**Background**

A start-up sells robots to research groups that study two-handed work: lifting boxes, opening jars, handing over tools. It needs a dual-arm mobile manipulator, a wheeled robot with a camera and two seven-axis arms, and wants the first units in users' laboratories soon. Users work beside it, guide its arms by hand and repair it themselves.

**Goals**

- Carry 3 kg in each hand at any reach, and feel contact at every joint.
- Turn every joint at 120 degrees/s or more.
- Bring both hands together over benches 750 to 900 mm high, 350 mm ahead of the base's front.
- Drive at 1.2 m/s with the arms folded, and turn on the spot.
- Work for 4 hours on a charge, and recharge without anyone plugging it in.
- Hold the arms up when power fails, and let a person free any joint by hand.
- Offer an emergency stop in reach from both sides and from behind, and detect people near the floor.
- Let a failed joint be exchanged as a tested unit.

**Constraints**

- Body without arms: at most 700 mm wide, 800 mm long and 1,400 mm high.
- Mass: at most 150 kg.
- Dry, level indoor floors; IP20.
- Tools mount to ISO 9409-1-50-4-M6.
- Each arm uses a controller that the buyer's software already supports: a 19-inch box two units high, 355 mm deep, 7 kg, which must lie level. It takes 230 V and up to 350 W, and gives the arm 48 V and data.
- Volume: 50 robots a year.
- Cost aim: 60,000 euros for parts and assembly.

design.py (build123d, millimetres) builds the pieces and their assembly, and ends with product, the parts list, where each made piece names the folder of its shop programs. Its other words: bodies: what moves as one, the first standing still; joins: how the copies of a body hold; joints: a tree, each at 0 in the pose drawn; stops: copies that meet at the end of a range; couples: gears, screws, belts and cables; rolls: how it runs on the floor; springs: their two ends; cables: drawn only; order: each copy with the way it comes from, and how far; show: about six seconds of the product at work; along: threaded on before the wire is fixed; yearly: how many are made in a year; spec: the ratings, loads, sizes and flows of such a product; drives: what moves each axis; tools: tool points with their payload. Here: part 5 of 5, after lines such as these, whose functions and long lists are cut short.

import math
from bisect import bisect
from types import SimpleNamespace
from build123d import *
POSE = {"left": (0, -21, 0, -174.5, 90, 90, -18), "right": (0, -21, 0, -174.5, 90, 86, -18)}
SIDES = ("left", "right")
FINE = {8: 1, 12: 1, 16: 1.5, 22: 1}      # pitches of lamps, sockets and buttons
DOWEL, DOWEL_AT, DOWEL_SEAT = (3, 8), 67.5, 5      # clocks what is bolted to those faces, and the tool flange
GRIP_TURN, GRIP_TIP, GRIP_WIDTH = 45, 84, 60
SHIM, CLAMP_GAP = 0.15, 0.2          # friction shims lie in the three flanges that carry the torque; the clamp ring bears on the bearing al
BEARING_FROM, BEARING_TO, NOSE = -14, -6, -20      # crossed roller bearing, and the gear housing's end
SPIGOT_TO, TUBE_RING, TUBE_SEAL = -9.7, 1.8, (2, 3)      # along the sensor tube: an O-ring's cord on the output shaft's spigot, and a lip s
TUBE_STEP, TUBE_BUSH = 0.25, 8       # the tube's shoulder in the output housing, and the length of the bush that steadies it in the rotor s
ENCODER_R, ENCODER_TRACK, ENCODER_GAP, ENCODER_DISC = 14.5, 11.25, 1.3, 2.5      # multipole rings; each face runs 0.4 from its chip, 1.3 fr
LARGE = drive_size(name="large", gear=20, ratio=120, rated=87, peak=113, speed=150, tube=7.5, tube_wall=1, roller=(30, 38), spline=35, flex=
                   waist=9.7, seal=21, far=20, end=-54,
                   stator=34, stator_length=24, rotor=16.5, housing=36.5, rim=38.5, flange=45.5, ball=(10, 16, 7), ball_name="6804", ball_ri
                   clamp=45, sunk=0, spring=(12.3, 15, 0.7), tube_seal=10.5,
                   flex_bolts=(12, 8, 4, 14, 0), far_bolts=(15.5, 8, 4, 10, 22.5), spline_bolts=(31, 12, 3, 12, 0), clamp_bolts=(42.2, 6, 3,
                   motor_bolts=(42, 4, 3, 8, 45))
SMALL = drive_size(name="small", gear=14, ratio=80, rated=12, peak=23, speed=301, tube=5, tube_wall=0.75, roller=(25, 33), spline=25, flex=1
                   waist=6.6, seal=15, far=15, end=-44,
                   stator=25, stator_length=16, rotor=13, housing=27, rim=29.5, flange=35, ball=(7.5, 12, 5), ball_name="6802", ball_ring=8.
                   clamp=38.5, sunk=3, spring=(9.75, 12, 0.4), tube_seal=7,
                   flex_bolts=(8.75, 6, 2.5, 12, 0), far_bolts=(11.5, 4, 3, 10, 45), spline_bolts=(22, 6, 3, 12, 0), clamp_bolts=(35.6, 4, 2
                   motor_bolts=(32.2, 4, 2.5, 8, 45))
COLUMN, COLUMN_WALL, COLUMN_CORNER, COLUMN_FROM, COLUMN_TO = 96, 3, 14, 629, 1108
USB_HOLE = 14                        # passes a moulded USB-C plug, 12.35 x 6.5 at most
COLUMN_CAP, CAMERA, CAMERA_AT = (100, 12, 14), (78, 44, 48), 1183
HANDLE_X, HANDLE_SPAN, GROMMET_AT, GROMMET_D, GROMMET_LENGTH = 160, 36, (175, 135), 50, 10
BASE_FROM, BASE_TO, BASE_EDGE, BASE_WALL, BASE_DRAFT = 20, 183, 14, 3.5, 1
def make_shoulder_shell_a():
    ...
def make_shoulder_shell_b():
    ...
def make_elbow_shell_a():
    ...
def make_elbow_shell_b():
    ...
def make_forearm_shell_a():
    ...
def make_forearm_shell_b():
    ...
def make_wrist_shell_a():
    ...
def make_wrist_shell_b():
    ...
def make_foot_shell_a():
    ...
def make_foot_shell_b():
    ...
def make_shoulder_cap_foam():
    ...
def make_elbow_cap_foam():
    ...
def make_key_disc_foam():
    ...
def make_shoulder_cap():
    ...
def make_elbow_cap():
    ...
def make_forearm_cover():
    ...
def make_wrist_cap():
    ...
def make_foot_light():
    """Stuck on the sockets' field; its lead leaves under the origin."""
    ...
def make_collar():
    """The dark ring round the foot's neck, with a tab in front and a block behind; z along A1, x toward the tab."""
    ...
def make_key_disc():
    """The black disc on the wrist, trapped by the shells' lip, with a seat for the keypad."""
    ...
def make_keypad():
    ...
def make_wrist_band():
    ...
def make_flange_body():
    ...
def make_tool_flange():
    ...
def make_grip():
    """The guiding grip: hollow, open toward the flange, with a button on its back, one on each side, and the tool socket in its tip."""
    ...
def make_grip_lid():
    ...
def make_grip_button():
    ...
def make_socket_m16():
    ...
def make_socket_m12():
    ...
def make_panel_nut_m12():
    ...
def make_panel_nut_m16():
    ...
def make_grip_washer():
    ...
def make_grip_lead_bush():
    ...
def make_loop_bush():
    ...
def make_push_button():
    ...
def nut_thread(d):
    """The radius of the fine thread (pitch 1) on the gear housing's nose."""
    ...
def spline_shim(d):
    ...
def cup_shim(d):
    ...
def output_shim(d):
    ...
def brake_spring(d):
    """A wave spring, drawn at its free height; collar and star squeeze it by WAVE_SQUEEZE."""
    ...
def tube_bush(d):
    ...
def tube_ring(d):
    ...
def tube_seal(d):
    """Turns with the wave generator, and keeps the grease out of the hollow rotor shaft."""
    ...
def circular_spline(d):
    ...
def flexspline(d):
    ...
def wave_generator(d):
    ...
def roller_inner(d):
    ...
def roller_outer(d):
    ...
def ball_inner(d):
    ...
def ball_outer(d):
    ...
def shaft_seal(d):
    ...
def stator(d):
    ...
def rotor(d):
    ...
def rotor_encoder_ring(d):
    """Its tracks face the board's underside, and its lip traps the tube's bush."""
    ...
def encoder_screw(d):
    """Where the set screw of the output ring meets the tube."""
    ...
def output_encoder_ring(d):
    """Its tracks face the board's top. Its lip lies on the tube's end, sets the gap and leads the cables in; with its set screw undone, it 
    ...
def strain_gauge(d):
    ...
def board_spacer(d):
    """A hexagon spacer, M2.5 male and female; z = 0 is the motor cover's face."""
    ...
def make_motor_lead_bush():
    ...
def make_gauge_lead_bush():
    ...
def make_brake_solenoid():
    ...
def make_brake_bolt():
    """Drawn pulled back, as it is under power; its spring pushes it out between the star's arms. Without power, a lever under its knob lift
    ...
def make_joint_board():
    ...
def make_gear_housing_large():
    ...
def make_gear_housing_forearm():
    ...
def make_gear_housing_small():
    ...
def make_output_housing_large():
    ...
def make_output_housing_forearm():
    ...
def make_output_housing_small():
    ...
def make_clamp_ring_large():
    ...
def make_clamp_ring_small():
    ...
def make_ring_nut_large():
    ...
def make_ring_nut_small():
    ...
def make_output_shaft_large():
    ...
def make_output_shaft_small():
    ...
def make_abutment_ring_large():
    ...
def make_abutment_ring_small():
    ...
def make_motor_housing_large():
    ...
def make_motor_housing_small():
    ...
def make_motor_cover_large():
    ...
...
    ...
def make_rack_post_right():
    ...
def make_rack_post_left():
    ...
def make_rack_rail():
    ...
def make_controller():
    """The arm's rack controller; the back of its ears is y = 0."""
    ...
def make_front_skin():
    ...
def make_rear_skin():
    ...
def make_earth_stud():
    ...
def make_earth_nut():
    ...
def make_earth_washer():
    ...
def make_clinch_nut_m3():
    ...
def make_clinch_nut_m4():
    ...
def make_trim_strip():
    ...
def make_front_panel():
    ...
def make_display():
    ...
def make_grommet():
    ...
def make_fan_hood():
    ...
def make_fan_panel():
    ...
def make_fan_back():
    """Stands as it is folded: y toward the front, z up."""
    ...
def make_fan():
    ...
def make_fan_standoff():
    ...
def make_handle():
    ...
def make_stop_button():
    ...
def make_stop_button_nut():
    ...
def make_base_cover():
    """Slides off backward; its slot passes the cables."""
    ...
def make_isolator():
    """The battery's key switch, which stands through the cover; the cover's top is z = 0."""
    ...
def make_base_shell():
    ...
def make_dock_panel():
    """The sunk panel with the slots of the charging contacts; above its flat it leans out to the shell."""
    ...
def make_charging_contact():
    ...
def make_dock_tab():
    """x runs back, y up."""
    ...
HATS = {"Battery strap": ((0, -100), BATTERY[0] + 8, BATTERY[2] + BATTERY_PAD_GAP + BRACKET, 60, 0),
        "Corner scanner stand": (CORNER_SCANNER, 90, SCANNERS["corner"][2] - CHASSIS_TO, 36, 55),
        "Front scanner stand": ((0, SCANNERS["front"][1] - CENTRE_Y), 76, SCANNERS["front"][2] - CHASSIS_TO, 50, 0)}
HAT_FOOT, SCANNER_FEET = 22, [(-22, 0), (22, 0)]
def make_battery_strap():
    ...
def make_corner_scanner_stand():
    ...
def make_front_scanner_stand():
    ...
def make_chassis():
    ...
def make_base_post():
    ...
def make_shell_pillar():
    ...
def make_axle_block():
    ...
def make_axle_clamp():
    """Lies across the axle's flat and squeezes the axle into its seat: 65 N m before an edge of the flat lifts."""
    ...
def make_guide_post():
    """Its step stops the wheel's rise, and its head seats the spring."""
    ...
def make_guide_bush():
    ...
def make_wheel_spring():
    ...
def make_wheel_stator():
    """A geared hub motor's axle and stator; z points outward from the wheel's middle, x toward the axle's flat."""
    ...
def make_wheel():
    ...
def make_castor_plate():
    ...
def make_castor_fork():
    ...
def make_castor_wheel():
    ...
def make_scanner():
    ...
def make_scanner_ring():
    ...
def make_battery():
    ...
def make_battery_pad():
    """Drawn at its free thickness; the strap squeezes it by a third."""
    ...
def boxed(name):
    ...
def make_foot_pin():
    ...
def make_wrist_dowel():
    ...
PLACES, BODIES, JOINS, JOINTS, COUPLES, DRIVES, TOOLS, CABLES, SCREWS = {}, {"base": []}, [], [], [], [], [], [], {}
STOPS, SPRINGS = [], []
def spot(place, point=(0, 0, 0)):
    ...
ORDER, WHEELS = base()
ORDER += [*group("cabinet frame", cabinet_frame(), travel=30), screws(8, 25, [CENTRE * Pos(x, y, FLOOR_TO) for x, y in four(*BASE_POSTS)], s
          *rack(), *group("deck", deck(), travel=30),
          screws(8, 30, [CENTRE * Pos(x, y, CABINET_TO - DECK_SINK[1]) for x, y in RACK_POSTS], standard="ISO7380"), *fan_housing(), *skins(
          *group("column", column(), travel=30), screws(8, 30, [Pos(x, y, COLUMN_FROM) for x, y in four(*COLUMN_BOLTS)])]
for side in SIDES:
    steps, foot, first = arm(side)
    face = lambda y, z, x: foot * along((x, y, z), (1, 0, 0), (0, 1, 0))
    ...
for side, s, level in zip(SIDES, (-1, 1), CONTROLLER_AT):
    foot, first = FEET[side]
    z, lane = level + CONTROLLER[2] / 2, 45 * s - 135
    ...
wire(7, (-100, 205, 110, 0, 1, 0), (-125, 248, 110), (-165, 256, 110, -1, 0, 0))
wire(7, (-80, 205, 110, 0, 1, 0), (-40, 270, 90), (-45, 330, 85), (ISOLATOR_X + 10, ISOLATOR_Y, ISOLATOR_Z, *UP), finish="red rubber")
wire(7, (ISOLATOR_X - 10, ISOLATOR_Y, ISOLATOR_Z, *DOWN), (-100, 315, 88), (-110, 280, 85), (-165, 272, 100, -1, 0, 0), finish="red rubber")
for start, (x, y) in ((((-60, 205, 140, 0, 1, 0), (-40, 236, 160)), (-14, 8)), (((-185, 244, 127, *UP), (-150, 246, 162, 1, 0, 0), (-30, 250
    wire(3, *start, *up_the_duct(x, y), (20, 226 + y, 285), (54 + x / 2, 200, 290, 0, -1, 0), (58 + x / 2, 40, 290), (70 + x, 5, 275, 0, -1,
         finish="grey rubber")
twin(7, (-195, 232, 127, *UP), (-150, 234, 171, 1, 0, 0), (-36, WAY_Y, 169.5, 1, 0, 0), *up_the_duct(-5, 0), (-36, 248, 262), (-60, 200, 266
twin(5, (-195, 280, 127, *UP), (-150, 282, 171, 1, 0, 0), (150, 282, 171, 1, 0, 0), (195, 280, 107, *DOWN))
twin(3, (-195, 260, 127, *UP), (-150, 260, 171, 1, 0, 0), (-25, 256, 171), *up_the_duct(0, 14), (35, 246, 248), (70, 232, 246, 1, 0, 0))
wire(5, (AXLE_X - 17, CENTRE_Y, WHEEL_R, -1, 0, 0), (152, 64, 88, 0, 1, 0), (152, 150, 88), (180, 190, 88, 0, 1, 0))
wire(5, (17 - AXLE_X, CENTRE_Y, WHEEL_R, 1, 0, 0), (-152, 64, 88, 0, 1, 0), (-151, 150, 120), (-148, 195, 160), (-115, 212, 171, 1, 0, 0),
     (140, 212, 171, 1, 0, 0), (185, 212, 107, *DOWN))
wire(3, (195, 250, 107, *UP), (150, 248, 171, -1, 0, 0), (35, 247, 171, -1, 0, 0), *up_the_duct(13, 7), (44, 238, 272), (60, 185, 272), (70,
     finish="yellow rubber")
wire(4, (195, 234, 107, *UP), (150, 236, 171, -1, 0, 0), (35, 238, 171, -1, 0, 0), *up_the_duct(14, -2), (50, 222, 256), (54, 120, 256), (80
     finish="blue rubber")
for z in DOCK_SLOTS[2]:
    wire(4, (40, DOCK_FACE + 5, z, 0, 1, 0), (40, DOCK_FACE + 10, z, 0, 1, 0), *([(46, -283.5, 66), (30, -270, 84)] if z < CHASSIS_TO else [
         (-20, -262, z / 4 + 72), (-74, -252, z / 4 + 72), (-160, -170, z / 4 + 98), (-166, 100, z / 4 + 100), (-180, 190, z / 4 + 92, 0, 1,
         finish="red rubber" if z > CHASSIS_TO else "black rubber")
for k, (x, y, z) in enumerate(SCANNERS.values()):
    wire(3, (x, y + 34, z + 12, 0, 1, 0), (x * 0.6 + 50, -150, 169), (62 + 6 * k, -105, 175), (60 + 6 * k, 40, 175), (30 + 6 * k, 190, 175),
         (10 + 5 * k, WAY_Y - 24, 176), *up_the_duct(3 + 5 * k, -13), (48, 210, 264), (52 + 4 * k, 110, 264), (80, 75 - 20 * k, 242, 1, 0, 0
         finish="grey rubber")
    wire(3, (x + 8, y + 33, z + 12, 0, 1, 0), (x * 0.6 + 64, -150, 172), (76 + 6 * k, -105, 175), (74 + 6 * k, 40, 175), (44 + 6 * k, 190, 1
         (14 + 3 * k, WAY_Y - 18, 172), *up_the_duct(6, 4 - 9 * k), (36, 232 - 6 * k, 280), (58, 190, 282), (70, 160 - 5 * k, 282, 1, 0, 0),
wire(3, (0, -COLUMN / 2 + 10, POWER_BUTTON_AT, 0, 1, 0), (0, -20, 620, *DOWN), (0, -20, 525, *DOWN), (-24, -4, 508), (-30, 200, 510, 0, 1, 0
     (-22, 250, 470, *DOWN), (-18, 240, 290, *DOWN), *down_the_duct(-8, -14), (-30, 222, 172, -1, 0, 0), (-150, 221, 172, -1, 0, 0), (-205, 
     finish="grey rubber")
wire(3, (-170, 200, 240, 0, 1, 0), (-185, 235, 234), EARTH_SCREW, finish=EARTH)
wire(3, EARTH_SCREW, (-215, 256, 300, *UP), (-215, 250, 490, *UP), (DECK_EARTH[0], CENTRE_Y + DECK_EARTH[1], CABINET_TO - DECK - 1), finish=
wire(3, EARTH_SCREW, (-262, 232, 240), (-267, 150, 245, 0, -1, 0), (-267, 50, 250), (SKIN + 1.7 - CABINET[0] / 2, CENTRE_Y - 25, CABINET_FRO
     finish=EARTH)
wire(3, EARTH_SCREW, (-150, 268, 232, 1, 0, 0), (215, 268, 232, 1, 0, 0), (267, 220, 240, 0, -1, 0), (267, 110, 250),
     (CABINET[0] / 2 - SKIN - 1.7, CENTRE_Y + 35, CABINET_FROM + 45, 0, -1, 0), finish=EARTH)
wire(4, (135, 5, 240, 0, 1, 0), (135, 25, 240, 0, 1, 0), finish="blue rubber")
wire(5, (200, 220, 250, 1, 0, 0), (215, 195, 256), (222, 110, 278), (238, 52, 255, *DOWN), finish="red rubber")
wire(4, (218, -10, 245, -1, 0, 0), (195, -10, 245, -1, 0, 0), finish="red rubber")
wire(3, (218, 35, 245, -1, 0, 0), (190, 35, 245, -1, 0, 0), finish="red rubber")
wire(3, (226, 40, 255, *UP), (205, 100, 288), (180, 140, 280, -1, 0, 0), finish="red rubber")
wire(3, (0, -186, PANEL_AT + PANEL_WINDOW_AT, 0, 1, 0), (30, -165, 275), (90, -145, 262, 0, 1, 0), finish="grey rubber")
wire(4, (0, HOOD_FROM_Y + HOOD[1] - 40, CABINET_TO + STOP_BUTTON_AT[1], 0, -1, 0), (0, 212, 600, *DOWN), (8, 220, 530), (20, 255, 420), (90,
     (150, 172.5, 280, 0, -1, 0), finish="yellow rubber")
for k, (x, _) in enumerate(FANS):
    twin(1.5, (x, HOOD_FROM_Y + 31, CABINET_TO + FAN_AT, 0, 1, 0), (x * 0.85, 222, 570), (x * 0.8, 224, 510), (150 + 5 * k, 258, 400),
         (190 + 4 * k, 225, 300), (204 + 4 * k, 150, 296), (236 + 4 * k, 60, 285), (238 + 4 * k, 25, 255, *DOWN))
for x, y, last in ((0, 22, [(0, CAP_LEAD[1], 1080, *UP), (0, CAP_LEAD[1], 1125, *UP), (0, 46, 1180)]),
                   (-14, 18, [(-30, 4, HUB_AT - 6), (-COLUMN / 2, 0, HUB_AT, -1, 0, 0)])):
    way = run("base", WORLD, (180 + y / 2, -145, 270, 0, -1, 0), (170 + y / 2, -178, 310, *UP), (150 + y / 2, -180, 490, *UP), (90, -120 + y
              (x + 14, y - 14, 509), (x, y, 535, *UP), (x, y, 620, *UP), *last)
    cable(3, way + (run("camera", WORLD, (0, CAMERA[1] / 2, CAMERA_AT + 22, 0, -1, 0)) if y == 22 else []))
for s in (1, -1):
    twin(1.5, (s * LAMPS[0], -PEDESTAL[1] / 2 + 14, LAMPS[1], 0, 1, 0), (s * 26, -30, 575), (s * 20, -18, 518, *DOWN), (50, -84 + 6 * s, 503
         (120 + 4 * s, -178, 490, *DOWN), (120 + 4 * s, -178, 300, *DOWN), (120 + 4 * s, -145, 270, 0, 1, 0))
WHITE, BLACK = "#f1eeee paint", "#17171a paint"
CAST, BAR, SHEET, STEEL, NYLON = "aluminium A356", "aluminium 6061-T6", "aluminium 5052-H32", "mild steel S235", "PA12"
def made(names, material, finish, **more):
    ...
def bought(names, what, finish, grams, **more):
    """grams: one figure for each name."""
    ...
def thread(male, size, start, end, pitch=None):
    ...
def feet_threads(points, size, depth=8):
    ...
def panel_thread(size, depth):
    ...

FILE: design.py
def drive_pieces(d, grams):
    named = lambda *names: [f"{name} {d.name}" for name in names]
    fine, spacer = 2 * nut_thread(d), d.board - d.top - 3
    return {**made(named("Gear housing") + ["Gear housing forearm"] * (d is SMALL), "aluminium 7075-T6", "aluminium",
                   threads=[thread(True, fine, (0, 0, NOSE), (0, 0, -15.6), 1)]),
            **made(named("Ring nut"), "aluminium 7075-T6", "aluminium", threads=[thread(False, fine, (0, 0, NOSE), (0, 0, BEARING_FROM), 1)]),
            **made(named("Output housing", "Clamp ring") + ["Output housing forearm"] * (d is SMALL), "aluminium 7075-T6", "aluminium"),
            **made(named("Motor housing", "Motor cover"), BAR, "aluminium"),
            **made(named("Sensor tube"), "stainless steel 304", "stainless steel"),
            **made(named("Brake hub"), "brass C360", "brass"),
            **made(named("Output shaft"), "alloy steel 42CrMo4", "blackened steel"),
            **made(named("Rotor shaft"), "alloy steel 42CrMo4", "steel"),
            **made(named("Abutment ring", "Brake star"), "steel C45", "blackened steel"),
            # The flexspline's boss and the wave generator's hub are bored to order, for the sensor tube and its seals.
            **bought(named("Circular spline", "Flexspline", "Wave generator"), f"strain wave reducer, hollow cup set size {d.gear}, {d.ratio}:1", "steel",
                     grams[:3]),
            **bought(named("Spline shim"), f"diamond friction shim {SHIM}, for the circular spline of size {d.gear}", "steel", [1.5 if d is LARGE else 0.7]),
            **bought(named("Cup shim"), f"diamond friction shim {SHIM}, for the flexspline of size {d.gear}", "steel", [0.4 if d is LARGE else 0.2]),
            **bought(named("Output shim"), f"diamond friction shim {SHIM}, {2 * d.far - 1} across", "steel", [1 if d is LARGE else 0.6]),
            **bought(named("Roller inner", "Roller outer"), f"crossed roller bearing RA{2 * d.roller[0]}08, {2 * d.roller[0]} x {2 * d.roller[1]} x 8", "steel",
                     grams[3:5]),
            **bought(named("Stator", "Rotor"), f"frameless brushless motor {2 * d.stator} x {d.stator_length}, 48 V, {grams[7]}", "copper", grams[5:7]),
            **{name: {"bought": "BEARING " + d.ball_name} for name in named("Ball inner", "Ball outer")},
            **bought(named("Shaft seal"), f"shaft seal {2 * d.boss:g} x {2 * d.seal} x 5", "black rubber", [3], material="rubber NBR"),
            **bought(named("Strain gauge"), "strain gauge full bridge on foil, with amplifier", "#c8871e plastic", [1]),
            **bought(named("Brake spring"), f"wave spring {2 * d.spring[1]} x {2 * d.spring[0]} x {d.spring[2]}, three waves, {170 if d is LARGE else 52} N at 2.5",
                     "steel", [1.3 if d is LARGE else 0.5], material="spring steel", flexible=True),
            **bought(named("Tube seal"), f"lip seal G {2 * d.tube:g} x {2 * d.tube_seal:g} x {TUBE_SEAL[1]}", "black rubber", [0.5], material="rubber NBR"),
            **bought(named("Tube bush"), f"wrapped plain bush, PTFE lined, {2 * d.tube:g} x {2 * d.tube + 2:g} x {TUBE_BUSH}", "steel", [3 if d is LARGE else 2]),
            **{name: {"bought": f"ORING {2 * d.tube:g}x{TUBE_RING}"} for name in named("Tube ring")},
            # 32 pole pairs and a nonius track on a steel back; their field is spent 2 mm from the face, so that neither reaches the other's chip.
            **bought(named("Rotor encoder ring"), f"multipole nonius encoder ring {2 * ENCODER_R:g} x {2 * d.ball[0] - 1:g}", "dark grey plastic", [9]),
            **bought(named("Output encoder ring"), f"multipole nonius encoder ring {2 * ENCODER_R:g} on a hub for a shaft of {2 * d.tube:g}", "dark grey plastic", [12],
                     threads=[thread(False, 3, spot(encoder_screw(d)), spot(encoder_screw(d), (0, 0, 4)))]),
            **bought(named("Board spacer"), f"hexagon spacer M2.5 x {spacer:g}, male and female", "brass", [1],
                     threads=[thread(True, 2.5, (0, 0, 0), (0, 0, -4)), thread(False, 2.5, (0, 0, spacer), (0, 0, spacer - 5))])}


def boxed_piece(name, what, grams, finish="dark grey paint"):
    return bought([name], what, finish, [grams])


PIECES = {
    **made([f"{link} shell {half}" for link in ("Foot", "Shoulder", "Elbow", "Forearm", "Wrist") for half in "AB"], CAST, WHITE),
    **made(["Shoulder cap", "Elbow cap", "Forearm cover", "Wrist cap", "Grip", "Grip lid", "Dock panel"], NYLON, WHITE),
    **made(["Collar", "Key disc", "Scanner ring"], NYLON, BLACK),
    **made(["Wrist band", "Tool flange", "Base post", "Shell pillar", "Axle block", "Cabinet floor"], BAR, "aluminium"),
    **made(["Flange body", "Deck"], BAR, WHITE),
    **made(["Base plate", "Riser plate", "Column cap"], BAR, BLACK),
    **made(["Pedestal"], BAR, "#9b9694 paint"),
    **made(["Rack post right", "Rack post left", "Rack rail"], "aluminium 6063-T6", "aluminium"),
    **made(["Column", "Column flange", "Gusset", "Shoulder plate"], STEEL, WHITE),
    **made(["Chassis", "Dock tab", *HATS], STEEL, BLACK),
    **made(["Axle clamp"], STEEL, "zinc steel"),
    **made(["Guide post"], "stainless steel 303", "stainless steel"),
    **made(["Wheel spring"], "spring steel", "steel"),
    **made(["Front skin", "Rear skin", "Trim strip", "Fan hood", "Fan panel", "Fan back"], SHEET, WHITE),
    **made(["Front panel"], SHEET, BLACK),
    **made(["Base shell", "Base cover"], "ABS", "#f1eeee plastic"),
    **made(["Charging contact"], "brass C260", "black nickel"),
    **made(["Joint board"], "FR4", "green plastic"),
    **drive_pieces(LARGE, (100, 50, 95, 38, 44, 290, 55, "1.0 N m at 7 A, peak 1.3 N m at 9 A, 3000 rpm")),
    **drive_pieces(SMALL, (45, 22, 35, 32, 38, 85, 18, "0.27 N m at 3 A, peak 0.41 N m at 4.6 A, 4000 rpm")),
    **bought(["Brake solenoid", "Brake bolt"], "locking solenoid 48 V 2 W, bolt sprung out without power, with release knob", "steel", [11, 1]),
    **bought(["Motor lead bush"], "slit cable sleeve 6 x 3.2", "black rubber", [0.1], material="rubber"),
    **bought(["Gauge lead bush"], "slit cable sleeve 6 x 1.6", "black rubber", [0.1], material="rubber"),
    **bought(["Grip lead bush"], "slit cable sleeve 8 x 6", "black rubber", [0.1], material="rubber"),
    **bought(["Loop bush"], "slit cable sleeve 9 x 4.2", "black rubber", [0.2], material="rubber"),
    **bought(["Camera lead bush"], f"slit cable sleeve {USB_HOLE} x 3.2", "black rubber", [2], material="rubber"),
    **bought(["Cable duct"], "cable duct 44 x 41", "black plastic", [12]),
    **bought(["Shoulder cap foam"], "self-adhesive foam tape 2.5 x 1.5, 250 long", "dark grey foam", [0.2], material="foam"),
    **bought(["Elbow cap foam"], "self-adhesive foam tape 2.5 x 1.5, 240 long", "dark grey foam", [0.2], material="foam"),
    **bought(["Key disc foam"], "self-adhesive foam tape 2.5 x 1.5, 180 long", "dark grey foam", [0.2], material="foam"),
    **bought(["Battery pad"], "self-adhesive foam pad 260 x 50 x 6", "dark grey foam", [10], material="foam"),
    **bought(["Keypad"], "keypad 57 with four arrow keys and status light, I2C", "#202024 plastic", [6]),
    **bought(["Grip button"], "rectangular push button 24 V", "black plastic", [3]),
    **bought(["Push button"], "panel push button M12, 24 V", "black plastic", [5], threads=panel_thread(12, 10)),
    **bought(["Power button"], "latching panel push button M12, 60 V DC 1 A", "black plastic", [5], threads=panel_thread(12, 10)),
    **bought(["Enabling switch"], "three-position enabling switch M12, two channels, 24 V", "black plastic", [6], threads=panel_thread(12, 10)),
    **bought(["Foot light"], "self-adhesive status light strip 64 x 6, 24 V", "white plastic", [2]),
    **bought(["Arm connector"], "flanged hybrid connector, 4 x 16 A and 40 signal poles, with its plug", "black plastic", [70]),
    **bought(["Socket M16"], "panel socket M16, 8 poles", "#3a3634 paint", [18], threads=panel_thread(16, 12)),
    **bought(["Socket M12"], "panel socket M12, 5 poles, 60 V 4 A", "#3a3634 paint", [9], threads=panel_thread(12, 10)),
    **bought(["Controller"], "arm controller, 19 inch 2U, 230 V 350 W, 48 V out, 14 A at its peak", "dark grey paint", [7000]),
    **boxed_piece("Inverter", "sine inverter 48 V to 230 V, 1500 W, with fuse and residual current switch", 3600, "blue paint"),
    **boxed_piece("Computer", "fanless computer 24 V 65 W", 1400),
    **boxed_piece("Network switch", "Ethernet switch, 8 ports with power over Ethernet, 24 V 12 W", 250),
    **boxed_piece("Safety relay", "safety relay 24 V, five two-channel inputs", 300, "yellow plastic"),
    **boxed_piece("Converter", "DC converter 48 V to 24 V, 240 W", 450, "aluminium"),
    **boxed_piece("Fuse block", "blade fuse block, four ways, with fuses of 5, 2, 1 and 1 A", 70, "black plastic"),
    **bought(["Isolator"], "battery isolator key switch M22, 48 V 100 A", "red plastic", [120], threads=[thread(True, 22, (0, 0, 8), (0, 0, -BASE_WALL), FINE[22])]),
    **bought(["Guide bush"], "wrapped plain bush, PTFE lined, 16 x 18 x 15", "steel", [6]),
    **boxed_piece("Wheel driver", "two-axis servo driver 48 V, 2 x 15 A, with safe torque off", 550),
    **boxed_piece("Power switch box", "contactor 48 V 80 A with main fuse 60 A, branch fuses of 40, 30, 20 and 10 A and charge relay", 600),
    **bought(["Battery"], "lithium iron phosphate battery 48 V 30 Ah with protection, thermistor and data port", "#24365e plastic", [13500]),
    **bought(["Wheel stator", "Wheel"], "geared hub servo motor 170 mm, 48 V 250 W, with brake and encoder", "black rubber", [1900, 1700]),
    **bought(["Castor plate", "Castor fork", "Castor wheel"], "twin-wheel swivel castor 45 mm, 70 kg, plate 60 x 40", "black plastic", [70, 60, 70]),
    **bought(["Scanner"], "safety laser scanner 24 V 4 W, two protective field outputs", "black plastic", [220], threads=feet_threads(SCANNER_FEET, 4)),
    **bought(["Display"], "battery gauge display 24 V", "#08080a plastic", [40]),
    **bought(["Status lamp"], "panel lamp M8x1, 24 V", "white plastic", [4], threads=panel_thread(8, 14)),
    **bought(["Grommet"], "cable grommet 50 mm", "black plastic", [14]),
    **bought(["Fan"], "fan 92 x 25, 24 V 2 W", "black plastic", [95]),
    **bought(["Handle"], "bow handle 36 mm, M3", "black paint", [14], threads=feet_threads([(s * HANDLE_SPAN / 2, 0) for s in (1, -1)], 3, 5)),
    **bought(["Stop button"], "emergency stop button 22 mm, two channels", "red plastic", [60], threads=panel_thread(22, 40)),
    **bought(["Stop button nut", "Isolator nut"], "ring nut M22x1", "black plastic", [2, 2], threads=[thread(False, 22, (0, 0, 0), (0, 0, 5), FINE[22])]),
    **bought(["Column hub"], "USB hub, 2 ports", "black plastic", [25]),
    **bought(["Camera"], "depth camera, USB, 5 V 3 W", "#1d1d24 plastic", [160], threads=[thread(False, 6.35, (0, 0, 0), (0, 0, 7), 1.27)]),
    **bought(["Ball head base", "Ball head stem"], "camera ball head with clamp screw, 1/4-20 stud", BLACK, [90, 25]),
    "Fan standoff": {"bought": "STANDOFF M3x8"},
    "Panel nut M12": {"bought": "ISO4035 M12x1"},
    "Panel nut M16": {"bought": "ISO4035 M16x1.5"},
    "Clinch nut M3": {"bought": "CLINCH M3"},
    "Clinch nut M4": {"bought": "CLINCH M4"},
    "Grip washer": {"bought": "ISO7089 M5"},
    "Earth stud": {"bought": "STUD M4x12"},
    "Earth washer": {"bought": "ISO7089 M4"},
    "Earth nut": {"bought": "ISO4032 M4"},
    "Foot pin": {"bought": "ISO2338 6x16"},
    "Wrist dowel": {"bought": f"ISO2338 {DOWEL[0]}x{DOWEL[1]}"},
    **{name: {"bought": f"{standard} {'M' * (standard != 'TAPPING')}{size}x{length}",
              "finish": "blackened steel" if standard in ("ISO4762", "ISO10642") or size == 3 else "zinc steel"} for name, (standard, size, length) in SCREWS.items()},
}
STUD_FROM = CAMERA_AT - COLUMN_TO - COLUMN_CAP[1] - BALL_AT
PIECES["Brake solenoid"]["threads"] = [thread(True, 6, (0, 0, 0), (0, 0, -4))]
PIECES["Ball head base"]["threads"] = feet_threads([(0, 0)], 8, 14)
PIECES["Ball head stem"]["threads"] = [thread(True, 6.35, (0, 0, STUD_FROM), (0, 0, STUD_FROM + 5), 1.27)]

def both(*angles):
    mirrored = [*(-angle if k in (0, 2, 4) else angle for k, angle in enumerate(angles[:6])), -angles[6] - 2 * GRIP_TURN]
    return {f"{side} A{k + 1}": angle - POSE[side][k] for side, row in zip(SIDES, (angles, mirrored)) for k, angle in enumerate(row)}


def copies(piece, shape):
    return [place * shape for place in PLACES[piece]]


if __name__ == "__main__":
    assembly = Compound(children=[
        *copies("Chassis", make_chassis()),  # Chassis
        *copies("Wheel stator", make_wheel_stator()),  # Wheel stator
        *copies("Wheel", make_wheel()),  # Wheel
        *copies("Axle block", make_axle_block()),  # Axle block
        *copies("Axle clamp", make_axle_clamp()),  # Axle clamp
        *copies("Guide post", make_guide_post()),  # Guide post
        *copies("Guide bush", make_guide_bush()),  # Guide bush
        *copies("Wheel spring", make_wheel_spring()),  # Wheel spring
        *copies("Castor plate", make_castor_plate()),  # Castor plate
        *copies("Castor fork", make_castor_fork()),  # Castor fork
        *copies("Castor wheel", make_castor_wheel()),  # Castor wheel
        *copies("Battery", make_battery()),  # Battery
        *copies("Battery strap", make_battery_strap()),  # Battery strap
        *copies("Battery pad", make_battery_pad()),  # Battery pad
        *copies("Corner scanner stand", make_corner_scanner_stand()),  # Corner scanner stand
        *copies("Scanner", make_scanner()),  # Scanner
        *copies("Front scanner stand", make_front_scanner_stand()),  # Front scanner stand
        *copies("Wheel driver", boxed("Wheel driver")),  # Wheel driver
        *copies("Power switch box", boxed("Power switch box")),  # Power switch box
        *copies("Dock tab", make_dock_tab()),  # Dock tab
        *copies("Clinch nut M4", make_clinch_nut_m4()),  # Clinch nut M4
        *copies("Base post", make_base_post()),  # Base post
        *copies("Shell pillar", make_shell_pillar()),  # Shell pillar
        *copies("Base shell", make_base_shell()),  # Base shell
        *copies("Scanner ring", make_scanner_ring()),  # Scanner ring
        *copies("Dock panel", make_dock_panel()),  # Dock panel
        *copies("Charging contact", make_charging_contact()),  # Charging contact
        *copies("Base cover", make_base_cover()),  # Base cover
        *copies("Isolator", make_isolator()),  # Isolator
        *copies("Isolator nut", make_stop_button_nut()),  # Isolator nut
        *copies("Cabinet floor", make_cabinet_floor()),  # Cabinet floor
        *copies("Cable duct", make_cable_duct()),  # Cable duct
        *copies("Earth washer", make_earth_washer()),  # Earth washer
        *copies("Rack post right", make_rack_post_right()),  # Rack post right
        *copies("Rack post left", make_rack_post_left()),  # Rack post left
        *copies("Inverter", boxed("Inverter")),  # Inverter
        *copies("Computer", boxed("Computer")),  # Computer
        *copies("Network switch", boxed("Network switch")),  # Network switch
        *copies("Safety relay", boxed("Safety relay")),  # Safety relay
        *copies("Converter", boxed("Converter")),  # Converter
        *copies("Fuse block", boxed("Fuse block")),  # Fuse block
        *copies("Rack rail", make_rack_rail()),  # Rack rail
        *copies("Controller", make_controller()),  # Controller
        *copies("Deck", make_deck()),  # Deck
        *copies("Pedestal", make_pedestal()),  # Pedestal
        *copies("Status lamp", make_status_lamp()),  # Status lamp
        *copies("Grommet", make_grommet()),  # Grommet
        *copies("Base plate", make_base_plate()),  # Base plate
        *copies("Riser plate", make_riser_plate()),  # Riser plate
        *copies("Fan hood", make_fan_hood()),  # Fan hood
        *copies("Fan panel", make_fan_panel()),  # Fan panel
        *copies("Fan back", make_fan_back()),  # Fan back
        *copies("Fan standoff", make_fan_standoff()),  # Fan standoff
        *copies("Stop button", make_stop_button()),  # Stop button
        *copies("Stop button nut", make_stop_button_nut()),  # Stop button nut
        *copies("Handle", make_handle()),  # Handle
        *copies("Fan", make_fan()),  # Fan
        *copies("Front skin", make_front_skin()),  # Front skin
        *copies("Earth stud", make_earth_stud()),  # Earth stud
        *copies("Earth nut", make_earth_nut()),  # Earth nut
        *copies("Clinch nut M3", make_clinch_nut_m3()),  # Clinch nut M3
        *copies("Trim strip", make_trim_strip()),  # Trim strip
        *copies("Front panel", make_front_panel()),  # Front panel
        *copies("Display", make_display()),  # Display
        *copies("Rear skin", make_rear_skin()),  # Rear skin
        *copies("Column", make_column()),  # Column
        *copies("Column flange", make_column_flange()),  # Column flange
        *copies("Gusset", make_gusset()),  # Gusset
        *copies("Shoulder plate", make_shoulder_plate()),  # Shoulder plate
        *copies("Arm connector", make_arm_connector()),  # Arm connector
        *copies("Push button", make_push_button()),  # Push button
        *copies("Power button", make_push_button()),  # Power button
        *copies("Enabling switch", make_push_button()),  # Enabling switch
        *copies("Column hub", make_column_hub()),  # Column hub
        *copies("Panel nut M12", make_panel_nut_m12()),  # Panel nut M12
        *copies("Column cap", make_column_cap()),  # Column cap
        *copies("Camera lead bush", make_camera_lead_bush()),  # Camera lead bush
        *copies("Ball head base", make_ball_head_base()),  # Ball head base
        *copies("Ball head stem", make_ball_head_stem()),  # Ball head stem
        *copies("Camera", make_camera()),  # Camera
        *copies("Foot shell A", make_foot_shell_a()),  # Foot shell A
        *copies("Shoulder shell A", make_shoulder_shell_a()),  # Shoulder shell A
        *copies("Elbow shell A", make_elbow_shell_a()),  # Elbow shell A
        *copies("Forearm shell A", make_forearm_shell_a()),  # Forearm shell A
        *copies("Wrist shell A", make_wrist_shell_a()),  # Wrist shell A
        *copies("Foot shell B", make_foot_shell_b()),  # Foot shell B
        *copies("Shoulder shell B", make_shoulder_shell_b()),  # Shoulder shell B
        *copies("Elbow shell B", make_elbow_shell_b()),  # Elbow shell B
        *copies("Forearm shell B", make_forearm_shell_b()),  # Forearm shell B
        *copies("Wrist shell B", make_wrist_shell_b()),  # Wrist shell B
        *copies("Gear housing large", make_gear_housing_large()),  # Gear housing large
        *copies("Output housing large", make_output_housing_large()),  # Output housing large
        *copies("Shaft seal large", shaft_seal(LARGE)),  # Shaft seal large
        *copies("Roller inner large", roller_inner(LARGE)),  # Roller inner large
        *copies("Ring nut large", make_ring_nut_large()),  # Ring nut large
        *copies("Circular spline large", circular_spline(LARGE)),  # Circular spline large
        *copies("Spline shim large", spline_shim(LARGE)),  # Spline shim large
        *copies("Cup shim large", cup_shim(LARGE)),  # Cup shim large
        *copies("Output shim large", output_shim(LARGE)),  # Output shim large
        *copies("Roller outer large", roller_outer(LARGE)),  # Roller outer large
        *copies("Clamp ring large", make_clamp_ring_large()),  # Clamp ring large
        *copies("Output shaft large", make_output_shaft_large()),  # Output shaft large
        *copies("Flexspline large", flexspline(LARGE)),  # Flexspline large
        *copies("Strain gauge large", strain_gauge(LARGE)),  # Strain gauge large
        *copies("Sensor tube large", make_sensor_tube_large()),  # Sensor tube large
        *copies("Tube ring large", tube_ring(LARGE)),  # Tube ring large
        *copies("Tube seal large", tube_seal(LARGE)),  # Tube seal large
        *copies("Tube bush large", tube_bush(LARGE)),  # Tube bush large
        *copies("Output encoder ring large", output_encoder_ring(LARGE)),  # Output encoder ring large
        *copies("Abutment ring large", make_abutment_ring_large()),  # Abutment ring large
        *copies("Motor housing large", make_motor_housing_large()),  # Motor housing large
        *copies("Stator large", stator(LARGE)),  # Stator large
        *copies("Motor cover large", make_motor_cover_large()),  # Motor cover large
        *copies("Rotor shaft large", make_rotor_shaft_large()),  # Rotor shaft large
        *copies("Rotor large", rotor(LARGE)),  # Rotor large
        *copies("Wave generator large", wave_generator(LARGE)),  # Wave generator large
        *copies("Rotor encoder ring large", rotor_encoder_ring(LARGE)),  # Rotor encoder ring large
        *copies("Brake star large", make_brake_star_large()),  # Brake star large
        *copies("Brake hub large", make_brake_hub_large()),  # Brake hub large
        *copies("Brake spring large", brake_spring(LARGE)),  # Brake spring large
        *copies("Ball inner large", ball_inner(LARGE)),  # Ball inner large
        *copies("Ball outer large", ball_outer(LARGE)),  # Ball outer large
        *copies("Brake solenoid", make_brake_solenoid()),  # Brake solenoid
        *copies("Brake bolt", make_brake_bolt()),  # Brake bolt
        *copies("Board spacer large", board_spacer(LARGE)),  # Board spacer large
        *copies("Motor lead bush", make_motor_lead_bush()),  # Motor lead bush
        *copies("Gauge lead bush", make_gauge_lead_bush()),  # Gauge lead bush
        *copies("Joint board", make_joint_board()),  # Joint board
        *copies("Gear housing forearm", make_gear_housing_forearm()),  # Gear housing forearm
        *copies("Output housing forearm", make_output_housing_forearm()),  # Output housing forearm
        *copies("Shaft seal small", shaft_seal(SMALL)),  # Shaft seal small
        *copies("Roller inner small", roller_inner(SMALL)),  # Roller inner small
        *copies("Ring nut small", make_ring_nut_small()),  # Ring nut small
        *copies("Circular spline small", circular_spline(SMALL)),  # Circular spline small
        *copies("Spline shim small", spline_shim(SMALL)),  # Spline shim small
        *copies("Cup shim small", cup_shim(SMALL)),  # Cup shim small
        *copies("Output shim small", output_shim(SMALL)),  # Output shim small
        *copies("Roller outer small", roller_outer(SMALL)),  # Roller outer small
        *copies("Clamp ring small", make_clamp_ring_small()),  # Clamp ring small
        *copies("Output shaft small", make_output_shaft_small()),  # Output shaft small
        *copies("Flexspline small", flexspline(SMALL)),  # Flexspline small
        *copies("Strain gauge small", strain_gauge(SMALL)),  # Strain gauge small
        *copies("Sensor tube small", make_sensor_tube_small()),  # Sensor tube small
        *copies("Tube ring small", tube_ring(SMALL)),  # Tube ring small
        *copies("Tube seal small", tube_seal(SMALL)),  # Tube seal small
        *copies("Tube bush small", tube_bush(SMALL)),  # Tube bush small
        *copies("Output encoder ring small", output_encoder_ring(SMALL)),  # Output encoder ring small
        *copies("Abutment ring small", make_abutment_ring_small()),  # Abutment ring small
        *copies("Motor housing small", make_motor_housing_small()),  # Motor housing small
        *copies("Stator small", stator(SMALL)),  # Stator small
        *copies("Motor cover small", make_motor_cover_small()),  # Motor cover small
        *copies("Rotor shaft small", make_rotor_shaft_small()),  # Rotor shaft small
        *copies("Rotor small", rotor(SMALL)),  # Rotor small
        *copies("Wave generator small", wave_generator(SMALL)),  # Wave generator small
        *copies("Rotor encoder ring small", rotor_encoder_ring(SMALL)),  # Rotor encoder ring small
        *copies("Brake star small", make_brake_star_small()),  # Brake star small
        *copies("Brake hub small", make_brake_hub_small()),  # Brake hub small
        *copies("Brake spring small", brake_spring(SMALL)),  # Brake spring small
        *copies("Ball inner small", ball_inner(SMALL)),  # Ball inner small
        *copies("Ball outer small", ball_outer(SMALL)),  # Ball outer small
        *copies("Board spacer small", board_spacer(SMALL)),  # Board spacer small
        *copies("Gear housing small", make_gear_housing_small()),  # Gear housing small
        *copies("Output housing small", make_output_housing_small()),  # Output housing small
        *copies("Socket M16", make_socket_m16()),  # Socket M16
        *copies("Panel nut M16", make_panel_nut_m16()),  # Panel nut M16
        *copies("Socket M12", make_socket_m12()),  # Socket M12
        *copies("Foot light", make_foot_light()),  # Foot light
        *copies("Collar", make_collar()),  # Collar
        *copies("Shoulder cap", make_shoulder_cap()),  # Shoulder cap
        *copies("Shoulder cap foam", make_shoulder_cap_foam()),  # Shoulder cap foam
        *copies("Elbow cap", make_elbow_cap()),  # Elbow cap
        *copies("Elbow cap foam", make_elbow_cap_foam()),  # Elbow cap foam
        *copies("Forearm cover", make_forearm_cover()),  # Forearm cover
        *copies("Loop bush", make_loop_bush()),  # Loop bush
        *copies("Wrist band", make_wrist_band()),  # Wrist band
        *copies("Key disc", make_key_disc()),  # Key disc
        *copies("Keypad", make_keypad()),  # Keypad
        *copies("Flange body", make_flange_body()),  # Flange body
        *copies("Tool flange", make_tool_flange()),  # Tool flange
        *copies("Grip", make_grip()),  # Grip
        *copies("Grip lid", make_grip_lid()),  # Grip lid
        *copies("Grip button", make_grip_button()),  # Grip button
        *copies("Grip lead bush", make_grip_lead_bush()),  # Grip lead bush
        *copies("Key disc foam", make_key_disc_foam()),  # Key disc foam
        *copies("Grip washer", make_grip_washer()),  # Grip washer
        *copies("Wrist cap", make_wrist_cap()),  # Wrist cap
        *copies("Foot pin", make_foot_pin()),  # Foot pin
        *copies("Wrist dowel", make_wrist_dowel()),  # Wrist dowel
        *copies("Button screw M3x6", screw("ISO7380", 3, 6)),  # Button screw M3x6
        *copies("Button screw M3x8", screw("ISO7380", 3, 8)),  # Button screw M3x8
        *copies("Button screw M4x10", screw("ISO7380", 4, 10)),  # Button screw M4x10
        *copies("Button screw M4x14", screw("ISO7380", 4, 14)),  # Button screw M4x14
        *copies("Button screw M4x8", screw("ISO7380", 4, 8)),  # Button screw M4x8
        *copies("Button screw M5x12", screw("ISO7380", 5, 12)),  # Button screw M5x12
        *copies("Button screw M5x8", screw("ISO7380", 5, 8)),  # Button screw M5x8
        *copies("Button screw M8x25", screw("ISO7380", 8, 25)),  # Button screw M8x25
        *copies("Button screw M8x30", screw("ISO7380", 8, 30)),  # Button screw M8x30
        *copies("Cap screw M2.5x12", screw("ISO4762", 2.5, 12)),  # Cap screw M2.5x12
        *copies("Cap screw M2.5x16", screw("ISO4762", 2.5, 16)),  # Cap screw M2.5x16
        *copies("Cap screw M2.5x5", screw("ISO4762", 2.5, 5)),  # Cap screw M2.5x5
        *copies("Cap screw M2.5x8", screw("ISO4762", 2.5, 8)),  # Cap screw M2.5x8
        *copies("Cap screw M3x10", screw("ISO4762", 3, 10)),  # Cap screw M3x10
        *copies("Cap screw M3x12", screw("ISO4762", 3, 12)),  # Cap screw M3x12
        *copies("Cap screw M3x16", screw("ISO4762", 3, 16)),  # Cap screw M3x16
        *copies("Cap screw M3x20", screw("ISO4762", 3, 20)),  # Cap screw M3x20
        *copies("Cap screw M3x30", screw("ISO4762", 3, 30)),  # Cap screw M3x30
        *copies("Cap screw M3x35", screw("ISO4762", 3, 35)),  # Cap screw M3x35
        *copies("Cap screw M3x6", screw("ISO4762", 3, 6)),  # Cap screw M3x6
        *copies("Cap screw M3x8", screw("ISO4762", 3, 8)),  # Cap screw M3x8
        *copies("Cap screw M4x10", screw("ISO4762", 4, 10)),  # Cap screw M4x10
        *copies("Cap screw M4x14", screw("ISO4762", 4, 14)),  # Cap screw M4x14
        *copies("Cap screw M4x20", screw("ISO4762", 4, 20)),  # Cap screw M4x20
        *copies("Cap screw M4x25", screw("ISO4762", 4, 25)),  # Cap screw M4x25
        *copies("Cap screw M4x8", screw("ISO4762", 4, 8)),  # Cap screw M4x8
        *copies("Cap screw M5x10", screw("ISO4762", 5, 10)),  # Cap screw M5x10
        *copies("Cap screw M5x12", screw("ISO4762", 5, 12)),  # Cap screw M5x12
        *copies("Cap screw M5x16", screw("ISO4762", 5, 16)),  # Cap screw M5x16
        *copies("Cap screw M5x8", screw("ISO4762", 5, 8)),  # Cap screw M5x8
        *copies("Cap screw M6x25", screw("ISO4762", 6, 25)),  # Cap screw M6x25
        *copies("Cap screw M8x16", screw("ISO4762", 8, 16)),  # Cap screw M8x16
        *copies("Cap screw M8x20", screw("ISO4762", 8, 20)),  # Cap screw M8x20
        *copies("Cap screw M8x25", screw("ISO4762", 8, 25)),  # Cap screw M8x25
        *copies("Cap screw M8x30", screw("ISO4762", 8, 30)),  # Cap screw M8x30
        *copies("Cap screw M8x35", screw("ISO4762", 8, 35)),  # Cap screw M8x35
        *copies("Cap screw M8x60", screw("ISO4762", 8, 60)),  # Cap screw M8x60
        *copies("Countersunk screw M4x12", screw("ISO10642", 4, 12)),  # Countersunk screw M4x12
        *copies("Set screw M3x4", screw("ISO4026", 3, 4)),  # Set screw M3x4
        *copies("Tapping screw 2.9x9.5", screw("TAPPING", 2.9, 9.5)),  # Tapping screw 2.9x9.5
    ])

product = {
    "name": "Dual-arm mobile manipulator",
    "yearly": 50,
    "pieces": PIECES,
    "bodies": BODIES,
    "joins": JOINS,
    "joints": JOINTS,
    "stops": STOPS,
    "springs": SPRINGS,
    "couples": COUPLES,
    "drives": DRIVES,
    "tools": TOOLS,
    "rolls": {"along": [0, -1, 0], "wheels": WHEELS},
    "cables": CABLES,
    "order": ORDER,
    "show": [{"move": {"roll": 350}, "seconds": 1},
             {"move": both(20, -10, 45, -80, 10, 130, -100), "seconds": 1.5},
             {"move": both(38, 15, 25, -124, -10, 137, -66), "seconds": 0.8},
             {"move": both(47, 37, 14, -121, -20, 156, -59), "seconds": 0.7},
             {"move": both(88, 28, 12, -138, -23, 165, -13), "seconds": 1},
             {"move": {**{f"{side} A{k}": 0 for side in SIDES for k in range(1, 8)}, "roll": 0}, "seconds": 1.5}],
    "spec": {"grams": 143000, "volts": 48, "ip": 20},
}
